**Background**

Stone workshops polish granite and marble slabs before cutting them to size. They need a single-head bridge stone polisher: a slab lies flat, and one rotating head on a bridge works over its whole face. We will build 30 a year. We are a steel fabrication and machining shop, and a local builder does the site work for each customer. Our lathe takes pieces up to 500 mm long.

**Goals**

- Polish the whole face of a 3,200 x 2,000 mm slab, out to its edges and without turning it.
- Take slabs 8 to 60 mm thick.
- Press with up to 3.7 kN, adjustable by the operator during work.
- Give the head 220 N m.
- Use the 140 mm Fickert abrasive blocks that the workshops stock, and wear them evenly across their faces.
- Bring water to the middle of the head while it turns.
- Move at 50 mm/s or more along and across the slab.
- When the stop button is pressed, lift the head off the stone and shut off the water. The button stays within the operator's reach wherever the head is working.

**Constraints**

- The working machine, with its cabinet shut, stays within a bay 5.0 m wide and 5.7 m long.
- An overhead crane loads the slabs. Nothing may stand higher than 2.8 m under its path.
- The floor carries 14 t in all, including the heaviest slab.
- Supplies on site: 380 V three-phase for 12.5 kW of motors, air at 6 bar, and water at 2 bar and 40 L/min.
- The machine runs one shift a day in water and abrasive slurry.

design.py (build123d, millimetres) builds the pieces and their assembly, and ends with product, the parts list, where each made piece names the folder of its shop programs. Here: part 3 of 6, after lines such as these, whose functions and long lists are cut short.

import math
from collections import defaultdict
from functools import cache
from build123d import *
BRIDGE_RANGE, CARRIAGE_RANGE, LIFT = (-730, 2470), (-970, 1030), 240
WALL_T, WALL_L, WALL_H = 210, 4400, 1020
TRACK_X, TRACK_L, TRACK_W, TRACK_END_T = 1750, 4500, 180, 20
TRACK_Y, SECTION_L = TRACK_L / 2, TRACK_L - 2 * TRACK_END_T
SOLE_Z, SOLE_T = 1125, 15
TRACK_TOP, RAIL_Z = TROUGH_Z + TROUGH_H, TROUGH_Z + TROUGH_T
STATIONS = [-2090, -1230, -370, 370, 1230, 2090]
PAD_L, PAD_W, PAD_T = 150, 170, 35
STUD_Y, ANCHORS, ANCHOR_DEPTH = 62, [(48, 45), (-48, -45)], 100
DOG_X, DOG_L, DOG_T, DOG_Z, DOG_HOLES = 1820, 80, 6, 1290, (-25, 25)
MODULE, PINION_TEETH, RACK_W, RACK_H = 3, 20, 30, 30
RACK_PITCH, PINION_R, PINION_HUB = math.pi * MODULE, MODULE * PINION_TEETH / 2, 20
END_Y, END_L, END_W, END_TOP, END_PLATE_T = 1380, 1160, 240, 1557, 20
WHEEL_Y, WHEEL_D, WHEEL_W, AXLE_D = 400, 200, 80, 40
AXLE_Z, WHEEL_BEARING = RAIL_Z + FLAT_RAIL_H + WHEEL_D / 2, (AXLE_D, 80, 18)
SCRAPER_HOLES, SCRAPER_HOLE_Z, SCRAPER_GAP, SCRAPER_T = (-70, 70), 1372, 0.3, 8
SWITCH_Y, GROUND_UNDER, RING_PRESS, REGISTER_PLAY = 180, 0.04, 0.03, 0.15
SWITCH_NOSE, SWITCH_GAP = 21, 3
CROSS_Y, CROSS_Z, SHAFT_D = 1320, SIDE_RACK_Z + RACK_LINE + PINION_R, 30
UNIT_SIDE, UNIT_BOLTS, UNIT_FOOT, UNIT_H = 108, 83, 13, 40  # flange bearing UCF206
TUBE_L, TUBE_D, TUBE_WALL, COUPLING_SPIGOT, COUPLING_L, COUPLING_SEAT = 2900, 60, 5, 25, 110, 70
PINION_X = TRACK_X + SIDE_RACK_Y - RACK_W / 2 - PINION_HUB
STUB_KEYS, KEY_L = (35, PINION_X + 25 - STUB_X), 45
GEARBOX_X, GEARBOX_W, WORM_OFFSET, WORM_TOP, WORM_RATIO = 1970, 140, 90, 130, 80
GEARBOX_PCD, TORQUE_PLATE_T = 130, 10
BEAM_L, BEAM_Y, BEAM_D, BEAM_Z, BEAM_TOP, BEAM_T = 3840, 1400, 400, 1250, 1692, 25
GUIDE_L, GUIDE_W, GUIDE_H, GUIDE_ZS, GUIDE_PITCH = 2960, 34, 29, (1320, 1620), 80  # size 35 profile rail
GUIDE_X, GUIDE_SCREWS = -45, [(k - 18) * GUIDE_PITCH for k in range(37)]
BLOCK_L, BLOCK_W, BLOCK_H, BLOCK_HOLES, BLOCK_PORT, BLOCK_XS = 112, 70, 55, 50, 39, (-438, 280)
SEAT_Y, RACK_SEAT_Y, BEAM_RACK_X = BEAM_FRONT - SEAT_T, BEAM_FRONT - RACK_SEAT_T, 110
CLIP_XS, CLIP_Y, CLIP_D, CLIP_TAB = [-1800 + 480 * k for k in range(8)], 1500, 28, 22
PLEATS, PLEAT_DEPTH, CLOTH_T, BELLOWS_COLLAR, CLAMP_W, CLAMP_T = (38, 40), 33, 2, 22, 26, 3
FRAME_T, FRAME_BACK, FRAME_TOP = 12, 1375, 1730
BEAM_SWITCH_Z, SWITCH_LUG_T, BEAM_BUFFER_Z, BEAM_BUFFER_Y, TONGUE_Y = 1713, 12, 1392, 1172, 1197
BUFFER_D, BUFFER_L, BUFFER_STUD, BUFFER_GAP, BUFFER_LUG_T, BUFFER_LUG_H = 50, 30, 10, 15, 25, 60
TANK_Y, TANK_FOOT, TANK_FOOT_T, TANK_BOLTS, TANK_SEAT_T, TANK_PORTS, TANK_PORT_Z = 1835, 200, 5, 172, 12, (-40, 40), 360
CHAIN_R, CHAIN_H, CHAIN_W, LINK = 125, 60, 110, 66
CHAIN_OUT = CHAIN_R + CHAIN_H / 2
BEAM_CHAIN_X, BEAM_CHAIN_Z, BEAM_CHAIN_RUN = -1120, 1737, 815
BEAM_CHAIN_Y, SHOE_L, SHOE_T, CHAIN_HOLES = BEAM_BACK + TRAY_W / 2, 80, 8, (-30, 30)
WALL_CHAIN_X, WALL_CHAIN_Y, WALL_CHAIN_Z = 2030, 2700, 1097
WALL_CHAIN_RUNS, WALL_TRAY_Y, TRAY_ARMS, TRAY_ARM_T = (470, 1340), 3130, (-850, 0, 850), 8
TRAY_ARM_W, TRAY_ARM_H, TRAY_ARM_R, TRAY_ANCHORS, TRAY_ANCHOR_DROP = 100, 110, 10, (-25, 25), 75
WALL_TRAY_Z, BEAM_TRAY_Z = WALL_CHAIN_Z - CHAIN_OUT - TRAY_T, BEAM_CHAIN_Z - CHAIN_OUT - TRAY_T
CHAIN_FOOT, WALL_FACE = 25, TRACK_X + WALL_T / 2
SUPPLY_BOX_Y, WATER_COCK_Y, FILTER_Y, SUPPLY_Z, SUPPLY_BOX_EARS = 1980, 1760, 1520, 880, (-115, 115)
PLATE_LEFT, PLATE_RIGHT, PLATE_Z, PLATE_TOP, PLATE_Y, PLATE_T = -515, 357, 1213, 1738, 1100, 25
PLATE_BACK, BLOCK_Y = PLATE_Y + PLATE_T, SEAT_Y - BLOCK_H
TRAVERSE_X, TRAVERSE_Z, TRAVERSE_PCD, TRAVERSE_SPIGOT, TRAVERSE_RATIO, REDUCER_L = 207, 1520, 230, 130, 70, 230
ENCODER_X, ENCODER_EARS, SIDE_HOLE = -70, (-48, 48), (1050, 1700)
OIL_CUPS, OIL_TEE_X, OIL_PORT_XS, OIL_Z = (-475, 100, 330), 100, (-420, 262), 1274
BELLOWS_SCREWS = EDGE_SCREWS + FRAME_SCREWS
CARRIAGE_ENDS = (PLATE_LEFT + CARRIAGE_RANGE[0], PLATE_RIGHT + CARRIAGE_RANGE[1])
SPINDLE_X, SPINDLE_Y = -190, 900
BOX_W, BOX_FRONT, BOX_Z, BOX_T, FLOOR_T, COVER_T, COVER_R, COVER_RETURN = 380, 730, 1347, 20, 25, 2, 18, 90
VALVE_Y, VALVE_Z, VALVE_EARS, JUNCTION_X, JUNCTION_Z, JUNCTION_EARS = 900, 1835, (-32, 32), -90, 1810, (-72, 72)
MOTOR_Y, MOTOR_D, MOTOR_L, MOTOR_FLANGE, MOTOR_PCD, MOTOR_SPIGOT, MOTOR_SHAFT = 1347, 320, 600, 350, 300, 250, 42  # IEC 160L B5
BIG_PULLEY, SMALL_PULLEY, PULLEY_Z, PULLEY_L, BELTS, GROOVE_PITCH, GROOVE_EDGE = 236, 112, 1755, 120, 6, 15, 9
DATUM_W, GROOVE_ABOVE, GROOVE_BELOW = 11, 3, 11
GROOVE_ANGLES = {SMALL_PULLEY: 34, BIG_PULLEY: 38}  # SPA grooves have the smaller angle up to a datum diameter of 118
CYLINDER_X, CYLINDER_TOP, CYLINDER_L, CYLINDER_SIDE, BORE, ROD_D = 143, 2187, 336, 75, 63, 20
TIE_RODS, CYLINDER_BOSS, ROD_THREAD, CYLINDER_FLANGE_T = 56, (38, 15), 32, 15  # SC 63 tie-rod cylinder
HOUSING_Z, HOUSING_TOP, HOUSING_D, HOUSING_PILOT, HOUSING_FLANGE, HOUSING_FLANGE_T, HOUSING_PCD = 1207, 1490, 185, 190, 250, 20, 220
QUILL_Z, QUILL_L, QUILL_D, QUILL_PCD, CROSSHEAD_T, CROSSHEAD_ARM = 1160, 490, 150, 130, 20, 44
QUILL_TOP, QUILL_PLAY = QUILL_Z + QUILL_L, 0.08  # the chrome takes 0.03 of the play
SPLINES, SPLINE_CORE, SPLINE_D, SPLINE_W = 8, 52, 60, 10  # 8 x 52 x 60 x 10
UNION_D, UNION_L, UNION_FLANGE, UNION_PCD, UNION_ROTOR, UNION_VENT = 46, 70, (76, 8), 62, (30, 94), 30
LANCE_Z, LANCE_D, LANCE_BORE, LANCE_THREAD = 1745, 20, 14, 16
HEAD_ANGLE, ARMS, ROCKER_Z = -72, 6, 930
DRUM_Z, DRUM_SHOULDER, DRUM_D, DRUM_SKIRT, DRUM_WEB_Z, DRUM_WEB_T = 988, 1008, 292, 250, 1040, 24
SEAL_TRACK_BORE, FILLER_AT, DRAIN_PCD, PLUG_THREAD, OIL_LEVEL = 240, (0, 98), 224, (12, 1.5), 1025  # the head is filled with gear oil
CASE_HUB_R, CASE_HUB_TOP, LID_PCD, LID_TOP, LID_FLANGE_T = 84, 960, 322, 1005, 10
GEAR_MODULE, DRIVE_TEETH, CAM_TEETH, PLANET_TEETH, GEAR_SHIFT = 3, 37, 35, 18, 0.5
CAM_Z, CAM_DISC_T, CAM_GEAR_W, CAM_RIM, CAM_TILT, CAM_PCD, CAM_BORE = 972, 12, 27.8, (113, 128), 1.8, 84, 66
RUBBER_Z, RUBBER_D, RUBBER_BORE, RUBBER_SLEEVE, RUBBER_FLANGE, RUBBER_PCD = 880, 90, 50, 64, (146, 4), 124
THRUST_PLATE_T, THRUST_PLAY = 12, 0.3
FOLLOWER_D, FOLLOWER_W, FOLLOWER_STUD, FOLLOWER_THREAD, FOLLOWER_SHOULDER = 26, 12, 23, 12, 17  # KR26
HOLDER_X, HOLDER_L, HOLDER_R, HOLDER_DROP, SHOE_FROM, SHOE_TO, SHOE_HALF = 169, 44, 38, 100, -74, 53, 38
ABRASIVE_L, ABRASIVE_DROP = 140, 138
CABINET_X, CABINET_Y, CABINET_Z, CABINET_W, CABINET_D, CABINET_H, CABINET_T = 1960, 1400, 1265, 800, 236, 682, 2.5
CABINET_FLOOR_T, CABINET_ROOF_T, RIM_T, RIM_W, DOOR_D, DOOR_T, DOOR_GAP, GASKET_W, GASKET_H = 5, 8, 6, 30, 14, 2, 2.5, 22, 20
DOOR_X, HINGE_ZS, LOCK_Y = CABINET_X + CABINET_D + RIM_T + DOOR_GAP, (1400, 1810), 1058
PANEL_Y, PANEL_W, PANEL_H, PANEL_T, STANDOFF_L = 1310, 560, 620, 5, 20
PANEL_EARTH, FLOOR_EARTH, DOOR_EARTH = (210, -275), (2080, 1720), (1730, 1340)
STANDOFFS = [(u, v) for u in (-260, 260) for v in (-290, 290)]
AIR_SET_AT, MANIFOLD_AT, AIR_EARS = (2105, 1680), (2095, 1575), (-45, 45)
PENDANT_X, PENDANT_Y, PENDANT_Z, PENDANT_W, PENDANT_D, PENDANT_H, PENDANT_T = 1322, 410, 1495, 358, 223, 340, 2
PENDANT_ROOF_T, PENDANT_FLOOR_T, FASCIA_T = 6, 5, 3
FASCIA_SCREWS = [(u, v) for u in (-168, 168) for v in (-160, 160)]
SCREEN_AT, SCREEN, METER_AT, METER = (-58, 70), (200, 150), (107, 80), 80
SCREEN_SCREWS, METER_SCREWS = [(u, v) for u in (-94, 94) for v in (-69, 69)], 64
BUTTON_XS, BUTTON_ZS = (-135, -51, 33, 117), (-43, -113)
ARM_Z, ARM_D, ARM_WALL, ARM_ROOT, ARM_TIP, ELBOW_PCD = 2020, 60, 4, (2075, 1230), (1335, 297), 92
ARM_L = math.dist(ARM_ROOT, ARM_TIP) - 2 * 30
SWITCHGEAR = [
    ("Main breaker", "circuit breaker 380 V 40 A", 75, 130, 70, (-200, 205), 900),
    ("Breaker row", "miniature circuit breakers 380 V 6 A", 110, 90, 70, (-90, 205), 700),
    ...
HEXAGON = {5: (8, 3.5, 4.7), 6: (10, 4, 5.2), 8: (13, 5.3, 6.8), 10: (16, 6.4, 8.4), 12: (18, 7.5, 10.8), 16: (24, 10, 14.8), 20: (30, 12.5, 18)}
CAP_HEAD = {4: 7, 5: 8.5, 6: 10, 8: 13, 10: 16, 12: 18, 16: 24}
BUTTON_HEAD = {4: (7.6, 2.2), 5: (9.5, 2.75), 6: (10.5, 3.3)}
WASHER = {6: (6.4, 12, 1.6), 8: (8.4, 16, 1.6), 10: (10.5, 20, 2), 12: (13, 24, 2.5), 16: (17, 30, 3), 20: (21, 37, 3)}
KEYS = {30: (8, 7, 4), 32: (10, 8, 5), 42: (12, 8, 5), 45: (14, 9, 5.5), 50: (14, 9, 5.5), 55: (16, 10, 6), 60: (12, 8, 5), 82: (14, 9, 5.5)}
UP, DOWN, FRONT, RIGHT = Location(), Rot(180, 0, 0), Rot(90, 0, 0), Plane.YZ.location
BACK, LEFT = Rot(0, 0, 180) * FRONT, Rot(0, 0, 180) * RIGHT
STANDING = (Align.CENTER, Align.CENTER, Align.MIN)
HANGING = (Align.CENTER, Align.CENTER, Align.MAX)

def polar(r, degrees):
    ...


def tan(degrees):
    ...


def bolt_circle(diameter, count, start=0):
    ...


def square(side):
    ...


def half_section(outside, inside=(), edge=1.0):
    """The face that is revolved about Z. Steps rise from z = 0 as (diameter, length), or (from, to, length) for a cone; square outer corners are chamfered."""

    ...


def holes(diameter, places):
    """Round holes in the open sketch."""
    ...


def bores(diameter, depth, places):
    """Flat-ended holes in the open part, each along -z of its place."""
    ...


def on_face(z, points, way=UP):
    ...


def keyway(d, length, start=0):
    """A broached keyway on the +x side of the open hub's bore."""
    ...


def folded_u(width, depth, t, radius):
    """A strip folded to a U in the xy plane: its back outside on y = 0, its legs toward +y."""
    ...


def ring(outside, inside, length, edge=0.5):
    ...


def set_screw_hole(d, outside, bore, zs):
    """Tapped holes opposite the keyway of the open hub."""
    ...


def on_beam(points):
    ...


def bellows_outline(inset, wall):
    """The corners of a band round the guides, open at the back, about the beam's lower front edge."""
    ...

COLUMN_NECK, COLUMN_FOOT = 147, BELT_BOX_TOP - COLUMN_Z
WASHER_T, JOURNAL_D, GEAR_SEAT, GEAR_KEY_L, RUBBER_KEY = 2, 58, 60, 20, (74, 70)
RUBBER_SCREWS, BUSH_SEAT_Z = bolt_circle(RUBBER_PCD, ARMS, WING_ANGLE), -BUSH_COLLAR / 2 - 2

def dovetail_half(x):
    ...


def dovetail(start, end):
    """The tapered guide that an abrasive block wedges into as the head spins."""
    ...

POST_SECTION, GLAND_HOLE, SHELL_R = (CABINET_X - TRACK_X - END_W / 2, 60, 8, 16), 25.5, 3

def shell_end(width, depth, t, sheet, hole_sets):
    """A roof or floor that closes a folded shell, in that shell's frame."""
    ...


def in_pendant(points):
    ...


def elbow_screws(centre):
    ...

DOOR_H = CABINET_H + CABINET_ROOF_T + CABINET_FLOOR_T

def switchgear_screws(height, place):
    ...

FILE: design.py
def make_mounting_panel():
    with BuildPart() as panel:
        with BuildSketch():
            RectangleRounded(PANEL_W, PANEL_H, 8)
            holes(6.6, STANDOFFS)
            holes(6, [PANEL_EARTH])
            holes(5, [screw for _, _, _, height, _, place, _ in SWITCHGEAR for screw in switchgear_screws(height, place)])
        extrude(amount=PANEL_T)
    return panel.part


PENDANT_GLAND = (1440, 1790)


def make_pendant_shell():
    with BuildPart() as shell:
        extrude(folded_u(PENDANT_W, PENDANT_D, PENDANT_T, SHELL_R), PENDANT_H)
        bores(GLAND_HOLE, PENDANT_T, [Pos(PENDANT_X - PENDANT_GLAND[0], PENDANT_T, PENDANT_GLAND[1] - PENDANT_Z) * BACK])
    return shell.part


def make_pendant_roof():
    return shell_end(PENDANT_W, PENDANT_D, PENDANT_ROOF_T, PENDANT_T, [(40, in_pendant([ARM_TIP])), (6.6, in_pendant(elbow_screws(ARM_TIP)))])


def make_pendant_floor():
    return shell_end(PENDANT_W, PENDANT_D, PENDANT_FLOOR_T, PENDANT_T, [])


def make_pendant_rim():
    with BuildPart() as rim:
        with BuildSketch():
            Rectangle(PENDANT_W, PENDANT_H + 2 * PENDANT_FLOOR_T)
            RectangleRounded(PENDANT_W - 42, PENDANT_H - 40, 3, mode=Mode.SUBTRACT)
            holes(5, FASCIA_SCREWS)
        extrude(amount=RIM_T)
    return rim.part


SCREEN_BACK, METER_BACK = (174, 124), 58
BUTTONS = [(u, v) for v in BUTTON_ZS for u in BUTTON_XS]
INSTRUMENT_SCREWS = [(SCREEN_AT[0] + u, SCREEN_AT[1] + v) for u, v in SCREEN_SCREWS] + [(METER_AT[0] + u, METER_AT[1] + v) for u, v in square(METER_SCREWS)]


def make_fascia():
    with BuildPart() as fascia:
        with BuildSketch():
            RectangleRounded(PENDANT_W - 6, PENDANT_H - 2, 5)
            with Locations(SCREEN_AT):
                RectangleRounded(SCREEN_BACK[0] + 2, SCREEN_BACK[1] + 2, 2, mode=Mode.SUBTRACT)
            holes(METER_BACK + 2, [METER_AT])
            holes(4.5, INSTRUMENT_SCREWS)
            holes(22.5, BUTTONS)
            holes(5.5, FASCIA_SCREWS)
        extrude(amount=FASCIA_T)
    return fascia.part


def make_pendant_arm():
    return ring(ARM_D, ARM_D - 2 * ARM_WALL, ARM_L, edge=0)


# ---------------------------------------------------------------- Standard parts


def hexagon(flats, height, start=0):
    """Adds a hexagon with chamfered corners to the open part."""
    prism = Solid.extrude(Face(Wire.make_polygon([polar(flats / math.sqrt(3), 60 * k) for k in range(6)])), (0, 0, height))
    crown, corners = min(flats * 0.062, height / 3), flats * 1.16
    blank = Solid.revolve(half_section([(flats * 0.99, corners, crown), (corners, height - 2 * crown), (corners, flats * 0.99, crown)], edge=0), 360, Axis.Z)
    add([solid.moved(Pos(0, 0, start)) for solid in (prism & blank).solids()])


def steps_from(z, outside, inside=(), edge=0.0, mode=Mode.ADD):
    """Adds a turned shape that starts at z to the open part."""
    add(Solid.revolve(half_section(outside, inside, edge).moved(Pos(0, 0, z)), 360, Axis.Z), mode=mode)


def hex_socket(flats, depth, z):
    add(Solid.extrude(Face(Wire.make_polygon([(*polar(flats / math.sqrt(3), 60 * k), z) for k in range(6)])), (0, 0, -depth)), mode=Mode.SUBTRACT)


@cache
def make_standard(designation):
    """A screw, nut, washer, stud or dowel by its designation."""
    family, size = designation.split()
    d, length = (*(float(n) for n in size.lstrip("M").split("x")), 0)[:2]
    with BuildPart() as part:
        if family in ("ISO4017", "ISO4762", "ISO7380", "ISO10642", "ISO4026", "ROD"):
            steps_from(-length, [(d - 1.2, d, 0.6), (d, length - 0.6)])
        if family == "ISO4017":
            hexagon(*HEXAGON[d][:2])
        elif family == "ISO4762":
            steps_from(0, [(CAP_HEAD[d], 0.9 * d), (CAP_HEAD[d], 0.88 * CAP_HEAD[d], 0.1 * d)])
            hex_socket(round(0.8 * d), 0.55 * d, d)
        elif family == "ISO7380":
            head, height = BUTTON_HEAD[d]
            steps_from(0, [(head, 0.15 * height), (head, 0.9 * head, 0.25 * height), (0.9 * head, 0.5 * head, 0.6 * height)])
            hex_socket(round(0.62 * d), 0.6 * height, height)
        elif family == "ISO10642":
            steps_from(-0.62 * d, [(d, 2.24 * d, 0.62 * d)])
            hex_socket(round(0.62 * d), 0.44 * d, 0)
        elif family == "ISO4026":
            hex_socket(d / 2, 0.39 * length, 0)
        elif family in ("ISO4032", "ISO4035"):
            hexagon(HEXAGON[d][0], HEXAGON[d][2] if family == "ISO4032" else d / 2)
            Cylinder(d / 2, 3 * d, mode=Mode.SUBTRACT)
        elif family == "ISO7089":
            steps_from(0, [WASHER[d][1:]], [WASHER[d][::2]])
        elif family == "ISO2338":
            steps_from(0, [(d, length)], edge=d / 10)
        elif family == "STANDOFF":
            steps_from(0, [(8.7, length)], [(d, length)])
    return part.part


@cache
def make_key(d, length):
    """A parallel key in its seat, about the shaft's axis."""
    width, height, depth = KEYS[d]
    with BuildPart() as key:
        with BuildSketch(Plane.YZ.offset(d / 2 - depth)):
            SlotOverall(length, width, rotation=90)
        extrude(amount=height)
    return key.part


@cache
def make_inner_ring(bore, outside, width):
    return ring(bore + 0.25 * (outside - bore), bore, width)


@cache
def make_outer_ring(bore, outside, width):
    """With its rolling elements and seals."""
    seal, race = outside - 0.25 * (outside - bore), bore + 0.25 * (outside - bore)
    with BuildPart() as part:
        steps_from(0, [(outside, width)], [(seal, 1), (race, width - 2), (seal, 1)], 0.5)
    return part.part


@cache
def make_lip_seal(bore, outside, width, dust_lip=False):
    back = [(bore, 0.08 * width), (bore + 3, 0.12 * width)] if dust_lip else [(bore + 3, 0.2 * width)]
    with BuildPart() as seal:
        steps_from(0, [(outside, width)], [*back, (bore + 3, bore, 0.2 * width), (bore, 0.2 * width), (outside - 4, 0.4 * width)])
    return seal.part


def make_v_ring():
    """From the face that its lip runs on; it is stretched onto its shaft."""
    bore = SPLINE_D - 1.5
    with BuildPart() as seal:
        steps_from(0, [(SPLINE_D + 11, SPLINE_D + 4, 3.5), (SPLINE_D + 10, 5.5)], [(SPLINE_D + 9, bore, 3.5), (bore, 5.5)])
    return seal.part


def make_dog_screw(d, length, dog):
    """An ISO 4028 set screw, from its top face."""
    with BuildPart() as screw:
        steps_from(-length, [(dog, d / 2), (d, length - d / 2)])
        hex_socket(d / 2, 0.3 * length, 0)
    return screw.part


def make_o_ring(bore, cord):
    with BuildPart() as part:
        Torus((bore + cord) / 2, cord / 2)
    return part.part


def make_grommet(hole, bore, t):
    """From the face of its plate."""
    with BuildPart() as grommet:
        steps_from(-t, [(hole + 0.3, t), (hole + 6, 2)], [(bore, t + 2)], 0.6)
    return grommet.part


def make_cable_clip():
    """About its screw; the loop lies toward -y."""
    with BuildPart() as clip:
        with Locations((0, 8, 0)):
            Box(15, CLIP_TAB + 8, 1.5, align=(Align.CENTER, Align.MAX, Align.MIN))
        with Locations(Pos(0, -CLIP_TAB, CLIP_D / 2 + 0.2) * RIGHT):
            Cylinder(CLIP_D / 2, 15)
            Cylinder(CLIP_D / 2 - 2, 15, mode=Mode.SUBTRACT)
        bores(6.6, 1.5, [Pos(0, 0, 1.5)])
    return clip.part


@cache
def make_round_nut(d, outside, height):
    with BuildPart() as nut:
        steps_from(0, [(outside, height)], [(d, height)], 0.8)
        with PolarLocations(outside / 2, 4):
            Box(5, 6, 3 * height, mode=Mode.SUBTRACT)
    return nut.part


@cache
def make_ring_nut(d, flats, height):
    with BuildPart() as nut:
        hexagon(flats, height)
        Cylinder(d / 2, 3 * height, mode=Mode.SUBTRACT)
    return nut.part


@cache
def make_buffer():
    with BuildPart() as buffer:
        steps_from(-BUFFER_STUD, [(10, BUFFER_STUD), (BUFFER_D, BUFFER_L - 8), (BUFFER_D, BUFFER_D - 6, 8)])
    return buffer.part


SWITCH_THREAD = 40


@cache
def make_limit_switch():
    """An M18 inductive switch with its lock nut; its face is at -z."""
    with BuildPart() as switch:
        steps_from(-SWITCH_NOSE, [(18, SWITCH_THREAD), (16, 8), (8, 6)])
        hexagon(24, 5)
    return switch.part


# ---------------------------------------------------------------- Foundation, cast by the builder

WALL_ANCHORS = [(x + dx, y) for x in STATIONS for dx, y in ANCHORS]
SERVICE_ANCHORS = [(12, WALL_TRAY_Y - TRACK_Y + x + dx, WALL_TRAY_Z - TRAY_ANCHOR_DROP) for x in TRAY_ARMS for dx in TRAY_ANCHORS]
SERVICE_ANCHORS += [(8, SUPPLY_BOX_Y - TRACK_Y + x, SUPPLY_Z) for x in SUPPLY_BOX_EARS]
SERVICE_ANCHORS += [(5, y - TRACK_Y + x, SUPPLY_Z) for y in (FILTER_Y, WATER_COCK_Y) for x in AIR_EARS]


def make_wall(side_anchors):
    with BuildPart() as wall:
        Box(WALL_L, WALL_T, WALL_H, align=STANDING)
        bores(20, ANCHOR_DEPTH, on_face(WALL_H, WALL_ANCHORS))
        for d, x, z in side_anchors:
            bores(d, 70, [Pos(x, -WALL_T / 2, z) * FRONT])
    return wall.part


def make_block(length, width, height):
    with BuildPart() as block:
        Box(length, width, height, align=STANDING)
    return block.part


# ---------------------------------------------------------------- Guides, motors, gearboxes and cylinders


def make_guide_rail():
    with BuildPart() as rail:
        Box(GUIDE_L, GUIDE_W, GUIDE_H, align=STANDING)
        with Locations((0, -GUIDE_W / 2, 16), (0, GUIDE_W / 2, 16)):
            Box(GUIDE_L, 8, 8, rotation=(45, 0, 0), mode=Mode.SUBTRACT)
        bores(9, GUIDE_H, on_face(GUIDE_H, [(x, 0) for x in GUIDE_SCREWS]))
        bores(14, 12, on_face(GUIDE_H, [(x, 0) for x in GUIDE_SCREWS]))
    return rail.part


def make_guide_block():
    """About the foot of its rail; the oil port is in the end cap at +x."""
    with BuildPart() as block:
        with Locations((0, 0, 8)):
            Box(BLOCK_L - 30, BLOCK_W, BLOCK_H - 8, align=STANDING)
            Box(BLOCK_L, BLOCK_W - 2, BLOCK_H - 10, align=STANDING)
        Box(BLOCK_L, GUIDE_W + 0.04, GUIDE_H + 0.02, align=STANDING, mode=Mode.SUBTRACT)
        with Locations((0, -GUIDE_W / 2 - 0.03, 16), (0, GUIDE_W / 2 + 0.03, 16)):
            Box(BLOCK_L, 8, 8, rotation=(45, 0, 0))
        bores(8, 13, on_face(BLOCK_H, square(BLOCK_HOLES)))
        bores(6, 9, [Pos(BLOCK_L / 2, 0, BLOCK_PORT) * RIGHT])
    return block.part


UNIT_RING, UNIT_SCREW_Z = 44, 35


def make_bearing_unit():
    with BuildPart() as unit:
        with BuildSketch():
            RectangleRounded(UNIT_SIDE, UNIT_SIDE, 12)
            holes(12, square(UNIT_BOLTS))
        extrude(amount=UNIT_FOOT)
        steps_from(UNIT_FOOT, [(84, 76, 16)])
        bores(UNIT_RING, 3 * UNIT_H, [Pos(0, 0, UNIT_H)])
    return unit.part


def make_bearing_insert():
    with BuildPart() as insert:
        steps_from(2, [(UNIT_RING, UNIT_H - 2)], [(SHAFT_D, UNIT_H - 2)], 0.5)
        set_screw_hole(6, UNIT_RING, SHAFT_D, [UNIT_SCREW_Z])
    return insert.part


def make_stator(d, length, flange, flange_t, shaft, neck, box, spigot=0, pcd=0):
    """A flange motor's finned frame, terminal box and fan cover, along +z from its flange."""
    core, cover, corner = 0.86 * d, 0.68 * length, 0.22 * d
    with BuildPart() as motor:
        with BuildSketch(Plane.XZ):
            Polygon((0, 0), (flange / 2, 0), (flange / 2, flange_t), (0.36 * d, flange_t), (0.36 * d, neck), (core / 2, neck), (core / 2, cover),
                    (d / 2, cover), (d / 2, length), (0, length), align=None)
            fillet(vertices().filter_by(lambda v: v.Y > length - 1 and v.X > 1), corner)
        revolve(axis=Axis.Z)
        with BuildSketch(Plane.XY.offset(neck + 6)):
            with PolarLocations(0.45 * d, 28):
                Rectangle(0.08 * d, 0.016 * d)
        extrude(amount=cover - neck - 10)
        with BuildSketch(Plane.XZ.offset(-0.4 * d)):
            with Locations((0, (neck + cover) / 2)):
                RectangleRounded(box, box, box / 8)
        extrude(amount=-(0.1 * d + 0.42 * box))
        if spigot:
            steps_from(-5, [(spigot, 5)])
            bores(18.5, flange_t, on_face(flange_t, bolt_circle(pcd, 4, 45)))
        else:
            with Locations(*on_face(flange_t, bolt_circle(flange - 26, 4, 45))):
                Cylinder(7, 7, align=STANDING)
        room = [(shaft + 0.04, neck + 15), (0.5 * d + 1, cover - neck - 30), (shaft + 0.04, 0.1 * length + 20), (0.84 * d, 0.22 * length - 0.4 * corner), (0.55 * d, 0.4 * corner - 3)]
        steps_from(-5, room, mode=Mode.SUBTRACT)
        with BuildSketch(Plane.XY.offset(length)):
            for radius, count in ((0.12 * d, 8), (0.215 * d, 14)):
                with PolarLocations(radius, count):
                    Rectangle(0.06 * d, 0.05 * d)
        extrude(amount=-4, mode=Mode.SUBTRACT)
    return motor.part


def make_rotor(d, length, shaft, neck, nose):
    """Shaft, cage and fan; nose are the steps that stand out of the flange, from their tip."""
    cover = 0.68 * length
    with BuildPart() as rotor:
        steps_from(-sum(step for _, step in nose), [*nose, (shaft, neck + 11), (0.5 * d, cover - neck - 32), (shaft, 0.1 * length + 26), (0.3 * d, 0.09 * length)])
        with BuildSketch(Plane.XY.offset(0.78 * length + 5)):
            with PolarLocations(0.25 * d, 7):
                Rectangle(0.28 * d, 3)
        extrude(amount=0.09 * length)
    return rotor.part


def make_spindle_rotor():
    with BuildPart() as rotor:
        add(make_rotor(MOTOR_D, MOTOR_L, 45, 85, [(MOTOR_SHAFT, 105), (45, 5)]))
        add(make_key(MOTOR_SHAFT, 70).moved(Pos(0, 0, -65)))
    return rotor.part


WORM_D, WORM_COLLAR, WORM_SCREW_Z = 36, 28, -20


def make_worm_gearbox():
    """About its hollow shaft, from its inner face."""
    wheel_room = 2 * WORM_OFFSET - WORM_D + 1
    with BuildPart() as case:
        steps_from(0, [(150, 12), (204, GEARBOX_W - 24), (150, 12)], edge=4)
        with Locations((WORM_OFFSET, 15, GEARBOX_W / 2)):
            Box(92, 2 * WORM_TOP - 54, 100)
        with Locations(Pos(WORM_OFFSET, WORM_TOP, GEARBOX_W / 2) * BACK):
            Cylinder(95, 12, align=HANGING)
        steps_from(0, [(50.04, 45), (wheel_room, GEARBOX_W - 90), (50.04, 45)], mode=Mode.SUBTRACT)
        bores(WORM_D + 1, WORM_TOP + 60, [Pos(WORM_OFFSET, WORM_TOP, GEARBOX_W / 2) * BACK])
        bores(10, 20, on_face(0, bolt_circle(GEARBOX_PCD, 4, 45), DOWN))
        bores(6, 16, on_face(GEARBOX_W, [(x, 0) for x in ENCODER_EARS]))
    return case.part


def make_worm_wheel():
    with BuildPart() as part:
        steps_from(-WORM_COLLAR, [(48, WORM_COLLAR), (50, 50), (2 * WORM_OFFSET - WORM_D - 0.4, GEARBOX_W - 100), (50, 50)], [(SHAFT_D, WORM_COLLAR + GEARBOX_W)])
        keyway(SHAFT_D, WORM_COLLAR + GEARBOX_W, -WORM_COLLAR)
        set_screw_hole(8, 48, SHAFT_D, [WORM_SCREW_Z])
    return part.part


def make_reducer():
    with BuildPart() as case:
        outside = [(TRAVERSE_SPIGOT, 5), (270, 18), (190, 160, 30), (160, 172, 62), (200, 70), (165, 150, 36), (185, 14)]
        steps_from(-5, outside, [(40.04, 95), (130, 75), (25, 65)], 2)
        bores(13.5, 18, on_face(18, bolt_circle(TRAVERSE_PCD, 4)))
        with Locations(*on_face(180, bolt_circle(183, 8, 22.5))):
            Cylinder(6.5, 7, align=STANDING)
        with BuildSketch(Plane.XY.offset(18)):
            with PolarLocations(85, 4, 45):
                Rectangle(26, 10)
        extrude(amount=93)
    return case.part


PINION_Y = PLATE_BACK + 2


def make_reducer_output():
    """The slow shaft with its key, pin flange and cycloid discs."""
    tip, shoulder = PINION_Y + PINION_HUB + RACK_W - PLATE_Y, PINION_Y - PLATE_Y
    with BuildPart() as shaft:
        steps_from(-tip, [(SHAFT_D, tip - shoulder), (40, shoulder + 91), (129, 73)], [(0, tip + 120), (24.4, 44)])
        add(make_key(SHAFT_D, KEY_L).moved(Pos(0, 0, -(tip + shoulder) / 2)))
    return shaft.part


def make_encoder(bore):
    with BuildPart() as encoder:
        with BuildSketch():
            Circle(39)
            SlotCenterToCenter(ENCODER_EARS[1] - ENCODER_EARS[0], 20)
            holes(6.6, [(x, 0) for x in ENCODER_EARS])
        extrude(amount=4)
        steps_from(4, [(66, 32)], edge=1.5)
        with Locations((0, 35, 22)):
            Box(16, 14, 16)
        bores(bore + 0.04, 32, [Pos(0, 0, 0) * DOWN] + [Pos(0, 0, 36)] * (bore > SHAFT_D))
    return encoder.part


def make_encoder_shaft():
    reach = PINION_Y + PINION_HUB + RACK_W - PLATE_Y
    with BuildPart() as shaft:
        steps_from(-reach, [(12, reach - 38), (20, 69)])
    return shaft.part


def make_encoder_hub():
    return ring(38, SHAFT_D - GROUND_UNDER, 38)


CYLINDER_CAP, PISTON_T = 32, 30

REED_Z = CYLINDER_TOP - CYLINDER_CAP - 41  # beside the raised piston


def make_cylinder():
    """Tie-rod cylinder, from the face where its rod leaves."""
    with BuildPart() as cylinder:
        with BuildSketch(Plane.XY, Plane.XY.offset(CYLINDER_L - CYLINDER_CAP)):
            RectangleRounded(CYLINDER_SIDE, CYLINDER_SIDE, 8)
        extrude(amount=CYLINDER_CAP)
        with Locations((0, 0), *square(TIE_RODS)):
            Cylinder(4, CYLINDER_L, align=STANDING)
        Cylinder(BORE / 2 + 3, CYLINDER_L, align=STANDING)
        with Locations(*(Pos(0, CYLINDER_SIDE / 2, z) * BACK for z in (CYLINDER_L - CYLINDER_CAP / 2,))):
            Cylinder(9, 18, align=STANDING)
        with Locations((0, 33, 20)):
            Cylinder(4.5, 50, align=STANDING)  # riser to the lower port
        steps_from(-CYLINDER_BOSS[1], [CYLINDER_BOSS])
        steps_from(-CYLINDER_BOSS[1], [(ROD_D + 0.04, CYLINDER_BOSS[1] + CYLINDER_CAP), (BORE, LIFT + PISTON_T)], mode=Mode.SUBTRACT)
        bores(8, 14, on_face(CYLINDER_L, square(TIE_RODS)))
    return cylinder.part


def make_reed_switch():
    """About the cylinder's axis, with a saddle that lies on the barrel."""
    with BuildPart() as switch:
        with Locations((BORE / 2 + 7, 0, 0)):
            Box(16, 22, 40, align=STANDING)
        Cylinder(BORE / 2 + 3, 40, align=STANDING, mode=Mode.SUBTRACT)
    return switch.part


def make_piston_rod():
    """From the shoulder that bears on the crosshead."""
    rod = CYLINDER_TOP - CYLINDER_L + CYLINDER_CAP + LIFT - QUILL_TOP - CROSSHEAD_T
    with BuildPart() as part:
        steps_from(-ROD_THREAD, [(16, ROD_THREAD), (ROD_D, rod), (BORE - 0.04, PISTON_T)])
    return part.part


def make_belt():
    span = MOTOR_Y - SPINDLE_Y
    lean = math.degrees(math.asin((BIG_PULLEY - SMALL_PULLEY) / 2 / span))
    big, small = polar(BIG_PULLEY / 2, lean), polar(SMALL_PULLEY / 2, lean)
    with BuildPart() as belt:
        with BuildLine() as datum:
            ThreePointArc((-big[0], big[1]), (0, -BIG_PULLEY / 2), big)
            Line(big, (small[0], span + small[1]))
            ThreePointArc((small[0], span + small[1]), (0, span + SMALL_PULLEY / 2), (-small[0], span + small[1]))
            Line((-small[0], span + small[1]), (-big[0], big[1]))
        with BuildSketch(Plane((0, -BIG_PULLEY / 2, 0), (0, -1, 0), (-1, 0, 0))):
            back, foot = (DATUM_W / 2 + r * tan(GROOVE_ANGLES[BIG_PULLEY] / 2) for r in (2.5, -7.5))
            Polygon((2.5, -back), (2.5, back), (-7.5, foot), (-7.5, -foot), align=None)
        sweep(path=datum.wires()[0])
    return belt.part


# ---------------------------------------------------------------- Bellows, boot and drag chains


def make_bellows(length, pleats):
    """Pleated cloth along +x with a flange and a collar at each end and a stiffener in the middle, about the beam's lower front edge.

    Each flank is 36 long and 0.8 thick: the left one closes to 90 and opens to 2700, the right one to 95 and 2900.
    """
    half = (length - 2 * BELLOWS_COLLAR) / pleats / 2
    folds = [(CLOTH_T, PLEAT_DEPTH), *((BELLOWS_COLLAR + k * half, PLEAT_DEPTH * (1 - k % 2)) for k in range(2 * pleats + 1)), (length - CLOTH_T, PLEAT_DEPTH)]
    with BuildPart() as bellows:
        add(Solid.make_loft([Wire.make_polygon([(x, y, z) for y, z in bellows_outline(inset, CLOTH_T)]) for x, inset in folds], ruled=True))
        with BuildSketch(Plane.YZ.offset(length / 2 - 4)):
            Polygon(*bellows_outline(-1, PLEAT_DEPTH + CLOTH_T + 1.5), align=None)
        extrude(amount=8)
        with BuildSketch(Plane.YZ, Plane.YZ.offset(length - CLOTH_T)):
            Polygon(*bellows_outline(0, PLEAT_DEPTH + CLOTH_T + 0.5), align=None)
            holes(5.5, on_beam(BELLOWS_SCREWS))
        extrude(amount=CLOTH_T)
    return bellows.part


BOOT_CUFF = 18


def make_boot():
    """Ten deep folds of cloth between its two cuffs: 510 long when drawn out, of which the stroke needs 390."""
    height, folds, wall = BOX_Z - QUILL_Z - 2 * BOOT_CUFF, 10, 3
    pitch = (height - 36) / folds
    waves = [(100 if k % 2 else 125 - 0.25 * k, 18 + k * pitch / 2) for k in range(2 * folds + 1)]
    outer = [(QUILL_D / 2 + 5, 0), (QUILL_D / 2 + 5, 9), *waves, (HOUSING_D / 2 + 5, height - 9), (HOUSING_D / 2 + 5, height)]
    inner = [(r - wall, z + 1.5 * ((k == 1) - (k == len(outer) - 2))) for k, (r, z) in enumerate(outer)]
    with BuildPart() as boot:
        with BuildSketch(Plane.XZ):
            Polygon(*outer, *inner[::-1], align=None)
        revolve(axis=Axis.Z)
    return boot.part


def make_boot_clip(d):
    """A cuff of the boot under its worm-drive clip."""
    with BuildPart() as clip:
        steps_from(0, [(d + 10, 3), (d + 12, BOOT_CUFF - 6), (d + 10, 3)], [(d, BOOT_CUFF)])
        with Locations((0, d / 2 + 11, BOOT_CUFF / 2)):
            Box(24, 11, BOOT_CUFF - 6)
    return clip.part


def make_drag_chain(lower, upper):
    """About the centre of its bend; both runs lie toward +x, and the lower one ends in its fixed foot."""
    turn = math.pi * CHAIN_R

    def station(s):
        if s < 0 or s > turn:
            return Location((max(-s, s - turn), CHAIN_R if s < 0 else -CHAIN_R), 0)
        return Location(polar(CHAIN_R, 90 + 180 * s / turn), 180 * s / turn)

    pins = [LINK / 2 - upper + k * LINK for k in range(int((upper + turn + lower) / LINK))]
    with BuildPart() as chain:
        for side in (CHAIN_W / 2 - 9, -CHAIN_W / 2 + 2):
            with BuildSketch(Plane.XZ.offset(side)):
                with Locations((upper + lower, 0)):
                    SlotCenterToCenter(2 * (upper + lower), 2 * CHAIN_OUT)
                    SlotCenterToCenter(2 * (upper + lower), 2 * CHAIN_OUT - 2 * CHAIN_H, mode=Mode.SUBTRACT)
                with Locations((upper, CHAIN_R), (lower, -CHAIN_R)):
                    Rectangle(4 * (upper + lower), 2 * CHAIN_R + 2, align=(Align.MIN, Align.CENTER), mode=Mode.SUBTRACT)
                with Locations(*(station(s) * Pos(0, way * CHAIN_H / 2) for s in pins for way in (-1, 1))):
                    Rectangle(3, 22, mode=Mode.SUBTRACT)
            extrude(amount=7)
        with BuildSketch(Plane.XZ):
            with Locations(*(station(s + LINK / 2) * Pos(0, way * (CHAIN_H / 2 - 4)) for s in pins[:-1] for way in (-1, 1))):
                Rectangle(24, 5)
            with Locations((lower - 20, -CHAIN_OUT)):
                Rectangle(CHAIN_FOOT + 20, 6, align=(Align.MIN, Align.MIN))
        extrude(amount=CHAIN_W / 2 - 4, both=True)
        for side in (CHAIN_W / 2 - 2, -CHAIN_W / 2):
            with BuildSketch(Plane.XZ.offset(side)):
                with Locations(*(station(s) for s in pins)):
                    Circle(11)
            extrude(amount=2)
        bores(6.6, 6, on_face(6 - CHAIN_OUT, [(lower + CHAIN_FOOT / 2, y) for y in CHAIN_HOLES]))
    return chain.part


def make_chain_shoe():
    """The moving end's bracket, from the face that is screwed up."""
    with BuildPart() as shoe:
        Box(SHOE_L, CHAIN_W + 2 * SHOE_T, CHAIN_H + SHOE_T, align=HANGING)
        with Locations((0, 0, -SHOE_T)):
            Box(SHOE_L, CHAIN_W, CHAIN_H, align=HANGING, mode=Mode.SUBTRACT)
        bores(6, SHOE_T, on_face(0, [(0, y) for y in CHAIN_HOLES]))
    return shoe.part


# ---------------------------------------------------------------- Parts of the head, and air, oil and water fittings


def make_rubber_coupling():
    """Two steel sleeves with rubber bonded between them; the outer one is bolted to the case by its flange."""
    start, flange_t = RUBBER_Z + THRUST_PLATE_T, RUBBER_FLANGE[1]
    length, outer = CAM_Z - WASHER_T - start, CASE_HUB_TOP - start + flange_t
    with BuildPart() as bush:
        steps_from(0, [(RUBBER_SLEEVE, THRUST_PLAY), (RUBBER_D - 0.1, outer - flange_t - THRUST_PLAY), RUBBER_FLANGE, (RUBBER_SLEEVE, length - outer)], [(RUBBER_BORE, length)])
        for z in (0, outer - 4):
            steps_from(z, [(RUBBER_D - 8, 4)], [(RUBBER_SLEEVE, 4)], mode=Mode.SUBTRACT)
        bores(9, flange_t, on_face(outer, RUBBER_SCREWS))
        keyway(RUBBER_BORE, length)
    return bush.part


ROLLER_RACE, ROLLER_SIDE = 15, 0.6


def make_cam_follower():
    """The stud, from its shoulder."""
    side = (FOLLOWER_SHOULDER, ROLLER_SIDE - 0.05)
    with BuildPart() as follower:
        steps_from(-FOLLOWER_STUD, [(10, FOLLOWER_STUD), side, (ROLLER_RACE, FOLLOWER_W + 0.1), side])
        hex_socket(5, 4, FOLLOWER_W + 2 * ROLLER_SIDE)
    return follower.part


def make_follower_roller():
    return ring(FOLLOWER_D, ROLLER_RACE + 0.04, FOLLOWER_W, edge=0.3)


def make_filler_plug():
    """A breather cap, and a dipstick that ends 5 under the oil's level."""
    d, reach = PLUG_THREAD[0], DRUM_WEB_Z + DRUM_WEB_T - OIL_LEVEL + 5
    with BuildPart() as plug:
        steps_from(-reach, [(4, reach - 10), (d, 10), (10, 12), (16, 7)], edge=0.5)
        hexagon(17, 7)
    return plug.part


def make_drain_plug():
    with BuildPart() as plug:
        steps_from(-10, [(PLUG_THREAD[0], 10), (17, 3)], edge=0.5)
        hex_socket(6, 7, 3)
    return plug.part


def make_abrasive():
    start, wedged = SHOE_FROM - 5, 0.3
    with BuildPart() as block:
        with BuildSketch(Plane.XY.offset(-HOLDER_DROP)):
            right = [(x, dovetail_half(x) + 5) for x in (start, start + ABRASIVE_L)]
            Polygon(*right[::-1], *((x, -y) for x, y in right), align=None)
        extrude(amount=HOLDER_DROP - ABRASIVE_DROP, taper=4)
        Cylinder(ABRASIVE_DROP, 3 * ABRASIVE_L, rotation=(0, 90, 0), mode=Mode.INTERSECT)
        add(dovetail(start - wedged, start - wedged + ABRASIVE_L).moved(Pos(wedged, 0, 0)))
    return block.part


def make_rotary_joint():
    """The union's housing, from the underside of its flange; its vent lies between the face seal and the bearings."""
    flange_t, seal = UNION_FLANGE[1], UNION_VENT - 6
    with BuildPart() as joint:
        inside = [(UNION_ROTOR[0] + 0.04, UNION_L - seal), (LANCE_BORE, seal + flange_t - LANCE_THREAD), (LANCE_D, LANCE_THREAD)]
        steps_from(-UNION_L, [(UNION_D - 0.2, UNION_L), UNION_FLANGE], inside, 0.6)
        bores(6.6, flange_t, on_face(flange_t, bolt_circle(UNION_PCD, 4, 45)))
        bores(5, 6, [Pos(0, UNION_D / 2, -UNION_VENT) * BACK])
    return joint.part


def make_union_rotor():
    d, reach = UNION_ROTOR
    length = reach - UNION_VENT + 6
    with BuildPart() as rotor:
        steps_from(-reach, [(d, length)], [(LANCE_D, LANCE_THREAD), (LANCE_BORE, length - LANCE_THREAD)], 0.3)
        with Locations((0, -d / 2, 10 - reach), (0, d / 2, 10 - reach)):
            Box(d, 3, 12, mode=Mode.SUBTRACT)
    return rotor.part


WATER_VALVE_H = 84


def make_water_valve():
    with BuildPart() as valve:
        steps_from(-14, [(LANCE_D, 14), (26, 22), (34, 52, 14), (52, 20), (52, 34, 12), (30, 16)])
        hexagon(32, 14)
        hexagon(32, 14, WATER_VALVE_H - 14)
        with Locations((0, 0, 46)):
            Cylinder(17, 110, rotation=(0, 90, 0))
        with Locations(Pos(-35, -15, 46) * FRONT):
            Cylinder(7, 14, align=STANDING)
        bores(14, 3 * WATER_VALVE_H, [Pos(0, 0, WATER_VALVE_H)])
        bores(LANCE_D, 16, [Pos(0, 0, WATER_VALVE_H)])
    return valve.part


def make_valve_handle():
    with BuildPart() as handle:
        with BuildSketch():
            with Locations((0, -10)):
                SlotOverall(52, 22, rotation=90)
        extrude(amount=8)
    return handle.part


ELBOW_RISE = 58


def make_hose_elbow():
    with BuildPart() as elbow:
        steps_from(-14, [(LANCE_D, 14), (24, ELBOW_RISE)])
        hexagon(27, 10)
        with Locations((0, 0, ELBOW_RISE)):
            Sphere(14)
        with Locations(Pos(0, 0, ELBOW_RISE) * RIGHT):
            Cylinder(10, 45, align=STANDING)
        bores(14, ELBOW_RISE + 19, [Pos(0, 0, ELBOW_RISE + 5)])
        bores(14, 45, [Pos(45, 0, ELBOW_RISE) * RIGHT])
    return elbow.part


def make_oil_cup():
    with BuildPart() as cup:
        steps_from(-10, [(10, 10), (14, 18), (24, 50, 12), (50, 44), (54, 6), (54, 16, 14), (10, 18)])
        hexagon(17, 8)
        with Locations(Pos(0, 0, 13) * BACK):
            Cylinder(4, 14, align=STANDING)
    return cup.part


FITTING_OUT, FITTING_ARM, OILER_NOZZLE = 11, 20, (COLUMN_NECK - SPLINE_D) / 2 - 8


def make_oil_fitting(outlets, thread=8, nozzle=0):
    """A push-in elbow or tee for 6 mm tube; outlets are their angles."""
    with BuildPart() as fitting:
        steps_from(-7 - nozzle, [*[(6, nozzle)] * bool(nozzle), (thread, 7), (14, 18)], edge=0.6)
        with Locations(*(Rot(0, 0, a) * Pos(0, 0, FITTING_OUT) * RIGHT for a in outlets)):
            Cylinder(6, FITTING_ARM, align=STANDING)
    return fitting.part


def make_grease_nipple():
    with BuildPart() as nipple:
        steps_from(-8, [(10, 8), (8, 9), (5, 2), (7, 4)])
        hexagon(13, 5)
    return nipple.part


def eared(ears, hole, width, height, depth):
    """Starts the open part as a box on a strap with two screw holes."""
    with Locations((0, 0, 1.5)):
        Box(ears[1] - ears[0] + 3 * hole, 3.5 * hole, 3)
    add(fillet_box(width, height, depth))
    bores(hole, 3, on_face(3, [(x, 0) for x in ears]))


def fillet_box(width, height, depth):
    box = Solid.make_box(width, height, depth, Plane((-width / 2, -height / 2, 0)))
    return box.fillet(min(width, height) / 12, box.edges().filter_by(Axis.Z))


def make_lift_valve():
    """A 5/2 solenoid valve on its block with pilot check valve and throttles; one inlet lifts, the other presses.

    While it presses, the regulator in its block keeps a counter-pressure under the pistons.
    """
    with BuildPart() as valve:
        eared(VALVE_EARS, 5.5, 44, 36, 112)
        with Locations(Pos(0, 18, 97) * BACK):
            Box(28, 26, 30, align=STANDING)
        with Locations(*(Pos(y, 18, 40) * BACK for y in (-10, 10)), *(Pos(0, -18, z) * FRONT for z in (55, 80))):
            Cylinder(8, 18, align=STANDING)
        with Locations(Pos(0, -18, 22) * FRONT):
            Cylinder(13, 30, align=STANDING)
    return valve.part


def make_air_tank():
    """Standing on its foot; the inlet at +x holds a check valve, and a cock at the bottom drains it."""
    with BuildPart() as tank:
        Box(TANK_FOOT, TANK_FOOT, TANK_FOOT_T, align=STANDING)
        bores(9, TANK_FOOT_T, on_face(TANK_FOOT_T, square(TANK_BOLTS)))
        steps_from(TANK_FOOT_T, [(160, 206, 25), (206, 280), (206, 160, 25)])
        with Locations(*((x, 0, TANK_PORT_Z - 25) for x in TANK_PORTS)):
            Cylinder(11, 25, align=STANDING)
        with Locations(Pos(0, 75, TANK_FOOT_T + 15) * BACK):
            Cylinder(8, 40, align=STANDING)
    return tank.part


def make_air_set():
    with BuildPart() as air_set:
        eared(AIR_EARS, 5.5, 52, 52, 58)
        with Locations(Pos(0, 0, 32) * BACK):
            Cylinder(17, 62, align=STANDING)
            Cylinder(19, 72, align=HANGING)
        with Locations((12, 0, 58)):
            Cylinder(24, 22, align=STANDING)
        bores(42, 2, [Pos(12, 0, 80)])
        with Locations(*(Pos(12, 0, 78) * Rot(0, 0, 225 - 22.5 * k) * Pos(17, 0, 0) for k in range(13))):
            Box(4, 0.8, 0.6, mode=Mode.SUBTRACT)
    return air_set.part


def make_water_cock():
    with BuildPart() as cock:
        eared(AIR_EARS, 5.5, 44, 44, 56)
        with Locations(Pos(0, 0, 30) * FRONT):
            Cylinder(13, 100)
        with Locations((0, 35, 56)):
            Box(16, 100, 8, align=STANDING)
    return cock.part


def make_manifold():
    with BuildPart() as manifold:
        eared(AIR_EARS, 5.5, 66, 34, 46)
        with Locations((0, 14, 34)):
            Cylinder(8, 190, rotation=(0, 90, 0))
        with Locations((-72, 2, 34), (72, 12, 34)):
            Box(26, 34, 24)
        with Locations(*(Pos(x, -17, 24) * FRONT for x in (-18, 18))):
            Cylinder(8, 24, align=STANDING)
    return manifold.part


def make_junction_box(ears, hole, width, height, depth):
    with BuildPart() as box:
        eared(ears, hole, width, height, depth - 12)
        add(fillet_box(width + 3, height + 3, 12).moved(Pos(0, 0, depth - 12)))
        with Locations(*(Pos(x * width / 3, -height / 2, depth / 2 - 6) * FRONT for x in (-1, 0, 1))):
            Cylinder(depth / 5, depth / 4, align=STANDING)
    return box.part


# ---------------------------------------------------------------- Electrics


def make_supply_box():
    with BuildPart() as box:
        add(make_junction_box(SUPPLY_BOX_EARS, 9, 200, 160, 100))
        steps_from(100, [(64, 8)])
        with Locations((0, 0, 108)):
            Box(14, 60, 20, align=STANDING)
    return box.part


def make_switchgear(width, height, depth):
    """A unit with a foot and a row of terminals at the top and at the bottom."""
    with BuildPart() as unit:
        Box(20, height + 30, 3, align=STANDING)
        Box(width, height, 0.6 * depth, align=STANDING)
        Box(width, 0.6 * height, depth, align=STANDING)
        bores(5.5, 3, on_face(3, switchgear_screws(height, (0, 0))))
        count = int(width / 15)
        bores(6, 8, on_face(0.6 * depth, [(15 * (k - (count - 1) / 2), way * 0.4 * height) for k in range(count) for way in (-1, 1)]))
        with Locations((0, 0.05 * height, depth)):
            Box(0.5 * width, 0.25 * height, 4, mode=Mode.SUBTRACT)
    return unit.part


def make_gland():
    with BuildPart() as gland:
        steps_from(-12, [(25, 12), (28, 10), (31, 14), (31, 24, 6)])
        hexagon(30, 6)
        Cylinder(10.5, 80, mode=Mode.SUBTRACT)
    return gland.part


def make_touch_panel():
    with BuildPart() as panel:
        with BuildSketch():
            RectangleRounded(*SCREEN, 6)
        extrude(amount=9)
        Box(*SCREEN_BACK, 36, align=HANGING)
        with Locations((0, 4, 9)):
            Box(154, 92, 2, align=HANGING, mode=Mode.SUBTRACT)
        bores(4, 6.5, on_face(0, SCREEN_SCREWS, DOWN))
    return panel.part


def dial_outline():
    """The meter's window; the corner over the needle's pivot is covered."""
    with BuildSketch() as window:
        Rectangle(METER - 12, METER - 12)
        chamfer(vertices().group_by(Axis.X)[-1].sort_by(Axis.Y)[0], 22)
    return window.sketch


def make_ammeter():
    with BuildPart() as meter:
        with BuildSketch():
            RectangleRounded(METER, METER, 4)
        extrude(amount=12)
        Cylinder(METER_BACK / 2, 40, align=HANGING)
        extrude(dial_outline().moved(Pos(0, 0, 9)), 3, mode=Mode.SUBTRACT)
        bores(4, 7, on_face(0, square(METER_SCREWS), DOWN))
    return meter.part


def make_ammeter_dial():
    """A quarter-circle scale with a tick to every 2 A, and the needle at rest."""
    pivot = Pos(METER / 2 - 14, 14 - METER / 2, 2)
    with BuildPart() as dial:
        extrude(dial_outline(), 2)
        for k in range(16):
            with Locations(pivot * Rot(0, 0, 180 - 6 * k) * Pos(48, 0, 0)):
                Box(4 if k % 5 else 7, 0.8, 0.6, align=(Align.MIN, Align.CENTER, Align.CENTER), mode=Mode.SUBTRACT)
        with Locations(pivot * Pos(-28, 0, 0)):
            Box(38, 1, 0.6, align=STANDING)
    return dial.part


def make_operator(kind):
    """The head of a 22 mm push button, stop button or selector."""
    with BuildPart() as head:
        steps_from(-16, [(22, 16), (30, 9), (23, 3)], edge=0.8)
        if kind == "stop":
            steps_from(12, [(18, 8), (40, 8), (40, 26, 6)])
        if kind == "selector":
            with Locations(Pos(0, 0, 12) * Rot(0, 0, -20)):
                Box(7, 28, 14, align=STANDING)
    return head.part


def make_contact_block():
    with BuildPart() as block:
        Cylinder(15, 14, align=HANGING)
        with Locations((0, 0, -14)):
            Box(30, 38, 30, align=HANGING)
        bores(22, 14, [Pos(0, 0, 0)])
    return block.part


ELBOW_SOCKET, ELBOW_SCREW_XS = (30, 80), (50, 68)


def make_arm_elbow(rise):
    """A cast coupling of the support arm, from its flange; the arm leaves along +x."""
    with BuildPart() as elbow:
        steps_from(0, [(108, 12), (78, rise + 28)])
        fillet(edges().sort_by(Axis.Z)[-1], 30)
        if rise > 100:
            steps_from(42, [(96, 14), (84, 50), (90, 6)], edge=1.5)
        with Locations(Pos(0, 0, rise) * RIGHT):
            Cylinder(37, ELBOW_SOCKET[1], align=STANDING)
        bores(40, rise, [Pos(0, 0, rise)])
        bores(46, ELBOW_SOCKET[1] + 24, [Pos(ELBOW_SOCKET[1], 0, rise) * RIGHT])
        bores(ARM_D + 0.2, ELBOW_SOCKET[1] - ELBOW_SOCKET[0], [Pos(ELBOW_SOCKET[1], 0, rise) * RIGHT])
        bores(8, 12, [Pos(x, 0, rise + 38) for x in ELBOW_SCREW_XS])
        bores(6, 12, on_face(0, bolt_circle(ELBOW_PCD, 4, 45), DOWN))
    return elbow.part


HINGE_X, HINGE_Y = DOOR_X - 9, CABINET_Y + CABINET_W / 2 + 10


def make_hinge_half(way):
    """A weld-on hinge: the lower half (-1) has the pin, the upper one (+1) the eye and a cranked leaf."""
    align = STANDING if way > 0 else HANGING
    with BuildPart() as half:
        Cylinder(8, 40, align=align)
        with Locations((15 if way > 0 else -8, -7, 0)):
            Box(12, 6, 40, align=align)
        if way > 0:
            with Locations((8, -4, 0)):
                Box(12, 5, 40, align=align)
        Cylinder(4.03 if way > 0 else 4, 26 + way, align=STANDING, mode=Mode.SUBTRACT if way > 0 else Mode.ADD)
    return half.part


LOCK_DEPTH, LOCK_CAM_T, HANDLE_L = DOOR_D + DOOR_GAP + RIM_T, 4, 110


def make_lock_barrel():
    with BuildPart() as barrel:
        steps_from(-18, [(22, 18), (30, 5)], [(14.04, 19), (20.5, 4)], 0.6)
    return barrel.part


def make_lock_spindle():
    """An L-handle that turns only with its key."""
    with BuildPart() as spindle:
        steps_from(-LOCK_DEPTH, [(14, LOCK_DEPTH + 1), (20, 5)])
        with Locations((0, 0, -LOCK_DEPTH)):
            Box(8, 8, LOCK_CAM_T - 0.3, align=HANGING)
        steps_from(6, [(26, 28)], edge=1.5)
        with BuildSketch(Plane.XY.offset(24)):
            with Locations((0, 9 - HANDLE_L / 2)):
                SlotOverall(HANDLE_L, 18, rotation=90)
        extrude(amount=9)
        bores(16, 1, [Pos(0, 0, 34)])
        with Locations((0, 0, 33)):
            Box(2, 9, 12, mode=Mode.SUBTRACT)
        bores(6, 14, [Pos(0, 0, -LOCK_DEPTH - LOCK_CAM_T) * DOWN])
    return spindle.part


def make_lock_cam():
    """Its bent wings ride up behind the rim and draw the door onto its foam."""
    wing = [(11, LOCK_CAM_T), (25, LOCK_CAM_T - 7), (23, -6.5), (10, 0)]
    with BuildPart() as cam:
        with BuildSketch():
            with Locations((-10, 0)):
                SlotOverall(44, 22)
            Rectangle(8.2, 8.2, mode=Mode.SUBTRACT)
        extrude(amount=LOCK_CAM_T)
        with BuildSketch(Plane.YZ.offset(-42)):
            Polygon(*wing[::-1], *((-y, z) for y, z in wing), align=None)
        extrude(amount=22)
    return cam.part


@cache
def make_earth_stud(screwed=True):
    with BuildPart() as stud:
        steps_from(-5 * screwed, [*[(6, 5)] * screwed, (13, 2), (6, 16)])
        hexagon(10, 5, 2)
        hexagon(10, 5, 9)
    return stud.part


def make_door_seal():
    """At its free height, from the door; the rim squeezes it by a good quarter, which takes 250 N, half of it at the lock: 2.6 N m, or 30 N at the handle."""
    with BuildPart() as seal:
        with BuildSketch():
            RectangleRounded(CABINET_W - 10, DOOR_H - 10, 10)
            RectangleRounded(CABINET_W - 10 - 2 * GASKET_W, DOOR_H - 10 - 2 * GASKET_W, 8, mode=Mode.SUBTRACT)
        extrude(amount=GASKET_H)
    return seal.part


# ---------------------------------------------------------------- Places

COPIES, BODIES, PLACES, STANDARD = defaultdict(list), defaultdict(list), {}, {}


def copies(body, name, piece, places):
    """Copies of a piece at their places, entered under their body; a list of bodies shares them out in equal consecutive runs."""
    places = list(places)
    for k, place in enumerate(places):
        copy = f"{name}-{len(COPIES[name]) + 1}"
        COPIES[name].append(copy)
        BODIES[body[k * len(body) // len(places)] if isinstance(body, list) else body].append(copy)
        PLACES[copy] = place
    return [place * piece for place in places]


def standard(body, name, designation, places):
    STANDARD[name] = {"bought": designation}
    return copies(body, name, make_standard(designation), places)


def each(frames, *places):
    return [outer * place for outer in frames for place in places]


def mesh_angle(offset):
    """How far a pinion is turned from having a tooth at the bottom, when it stands offset along its x axis from a rack's tooth."""
    pitch = 360 / PINION_TEETH
    return -math.degrees(offset / PINION_R) % pitch - pitch / 2


def planet_angle(where):
    """A planet's turn in mesh with the drive gear."""
    return where + 180 + 180 / PLANET_TEETH + (where - HEAD_ANGLE) * DRIVE_TEETH / PLANET_TEETH


SIDES = (-1, 1)
TRACKS = [Pos(s * TRACK_X, TRACK_Y, 0) * Rot(0, 0, 90 * s) for s in SIDES]
TRACK_ENDS = each(TRACKS, *(Rot(0, 0, a) * Pos(TRACK_L / 2, 0, SOLE_Z) * LEFT for a in (0, 180)))
HOODS = each(TRACK_ENDS, Pos(0, TRACK_TOP - SOLE_Z, TRACK_END_T / 2) * BACK)
PADS = each(TRACKS, *(Pos(x, 0, WALL_H) for x in STATIONS))
STUDS, ANCHOR_SEATS = each(PADS, Pos(0, -STUD_Y), Pos(0, STUD_Y)), each(PADS, *on_face(PAD_T, ANCHORS))
PUSH_SCREWS = each(PADS, Pos(ANCHORS[0][0], PAD_W / 2, PAD_T / 2) * BACK)
DOGS = each(TRACKS[1:], *(Pos(x, -TRACK_W / 2, DOG_Z) * FRONT for x in (-DOG_X, DOG_X)))
WALL_CHAIN, BEAM_CHAIN = Pos(WALL_CHAIN_X, WALL_CHAIN_Y, WALL_CHAIN_Z) * Rot(0, 0, -90), Pos(BEAM_CHAIN_X, BEAM_CHAIN_Y, BEAM_CHAIN_Z)
SHOES = [chain * Pos(run - SHOE_L / 2, 0, CHAIN_OUT + SHOE_T) for chain, run in ((WALL_CHAIN, WALL_CHAIN_RUNS[1]), (BEAM_CHAIN, BEAM_CHAIN_RUN))]
CHAIN_FEET = [chain * Pos(run + CHAIN_FOOT / 2, y, 6 - CHAIN_OUT) for chain, run in ((WALL_CHAIN, WALL_CHAIN_RUNS[0]), (BEAM_CHAIN, BEAM_CHAIN_RUN)) for y in CHAIN_HOLES]
SUPPLY_BOX, FILTER, WATER_COCK = (Pos(WALL_FACE, y, SUPPLY_Z) * RIGHT for y in (SUPPLY_BOX_Y, FILTER_Y, WATER_COCK_Y))

OUTWARD = {-1: LEFT, 1: RIGHT}
END_FACES = [Pos(s * TRACK_X, END_Y + e * (END_L / 2 - END_PLATE_T), 0) * way for s in SIDES for e, way in ((-1, FRONT), (1, BACK))]
SCRAPERS = each(END_FACES, Pos(0, SCRAPER_HOLE_Z, END_PLATE_T))
AXLES = [Pos(s * (TRACK_X - END_W / 2), END_Y + y, AXLE_Z) * OUTWARD[s] for s in SIDES for y in (-WHEEL_Y, WHEEL_Y)]
WHEELS, WHEEL_BODIES = each(AXLES, Pos(0, 0, (END_W - WHEEL_W) / 2)), [f"wheel {k}" for k in range(1, 5)]
WHEEL_BEARINGS = each(WHEELS, UP, Pos(0, 0, WHEEL_W - WHEEL_BEARING[2]))
CROSS_STILL = [Pos(0, CROSS_Y, CROSS_Z) * OUTWARD[s] for s in SIDES]
CROSS = [at * Rot(0, 0, 90 + mesh_angle(s * (CROSS_Y - TRACK_Y))) for at, s in zip(CROSS_STILL, SIDES)]
UNIT_SEATS = (Pos(0, 0, TRACK_X - END_W / 2) * DOWN, Pos(0, 0, TRACK_X + END_W / 2))
UNITS, INSERTS = each(CROSS_STILL, *UNIT_SEATS), each(CROSS, *UNIT_SEATS)
COUPLINGS, SIDE_PINIONS = each(CROSS, Pos(0, 0, TUBE_L / 2 - COUPLING_SPIGOT)), each(CROSS, Pos(0, 0, PINION_X))
GEARBOX = CROSS_STILL[0] * Pos(0, 0, GEARBOX_X)
BRIDGE_MOTOR = Pos(-GEARBOX_X - GEARBOX_W / 2, CROSS_Y - WORM_OFFSET, CROSS_Z + WORM_TOP) * Rot(0, 0, 75)
BRIDGE_ENCODER = GEARBOX * Pos(0, 0, GEARBOX_W)
TANK = Pos(TRACK_X, TANK_Y, END_TOP + TANK_SEAT_T)
FEET = [Pos(s * TRACK_X, BEAM_Y, END_TOP) * Rot(0, 0, 90 - 90 * s) for s in SIDES]
GUIDES = [Pos(GUIDE_X, SEAT_Y, z) * FRONT for z in GUIDE_ZS]
BLOCK_PORTS = [Pos(x - s * BLOCK_L / 2, SEAT_Y - BLOCK_PORT, z) * OUTWARD[-s] * Rot(0, 0, a) for z, a in zip(GUIDE_ZS, (-90, 90)) for x, s in zip(BLOCK_XS, SIDES)]
PLATE_PORTS = [Pos(x, y, OIL_Z) * way * Rot(0, 0, a) for y, way, angles in ((PLATE_Y, FRONT, (0, 180)), (PLATE_BACK, BACK, (180, 0))) for x, a in zip(OIL_PORT_XS, angles)]
BUFFER_LUGS = [Pos(x + s * (BUFFER_GAP + BUFFER_L), BEAM_BUFFER_Y, BEAM_BUFFER_Z) for x, s in zip(CARRIAGE_ENDS, SIDES)]
BEAM_SWITCHES = [Pos(x, FRAME_BACK + SWITCH_GAP + SWITCH_NOSE, BEAM_SWITCH_Z) * BACK for x in CARRIAGE_ENDS]
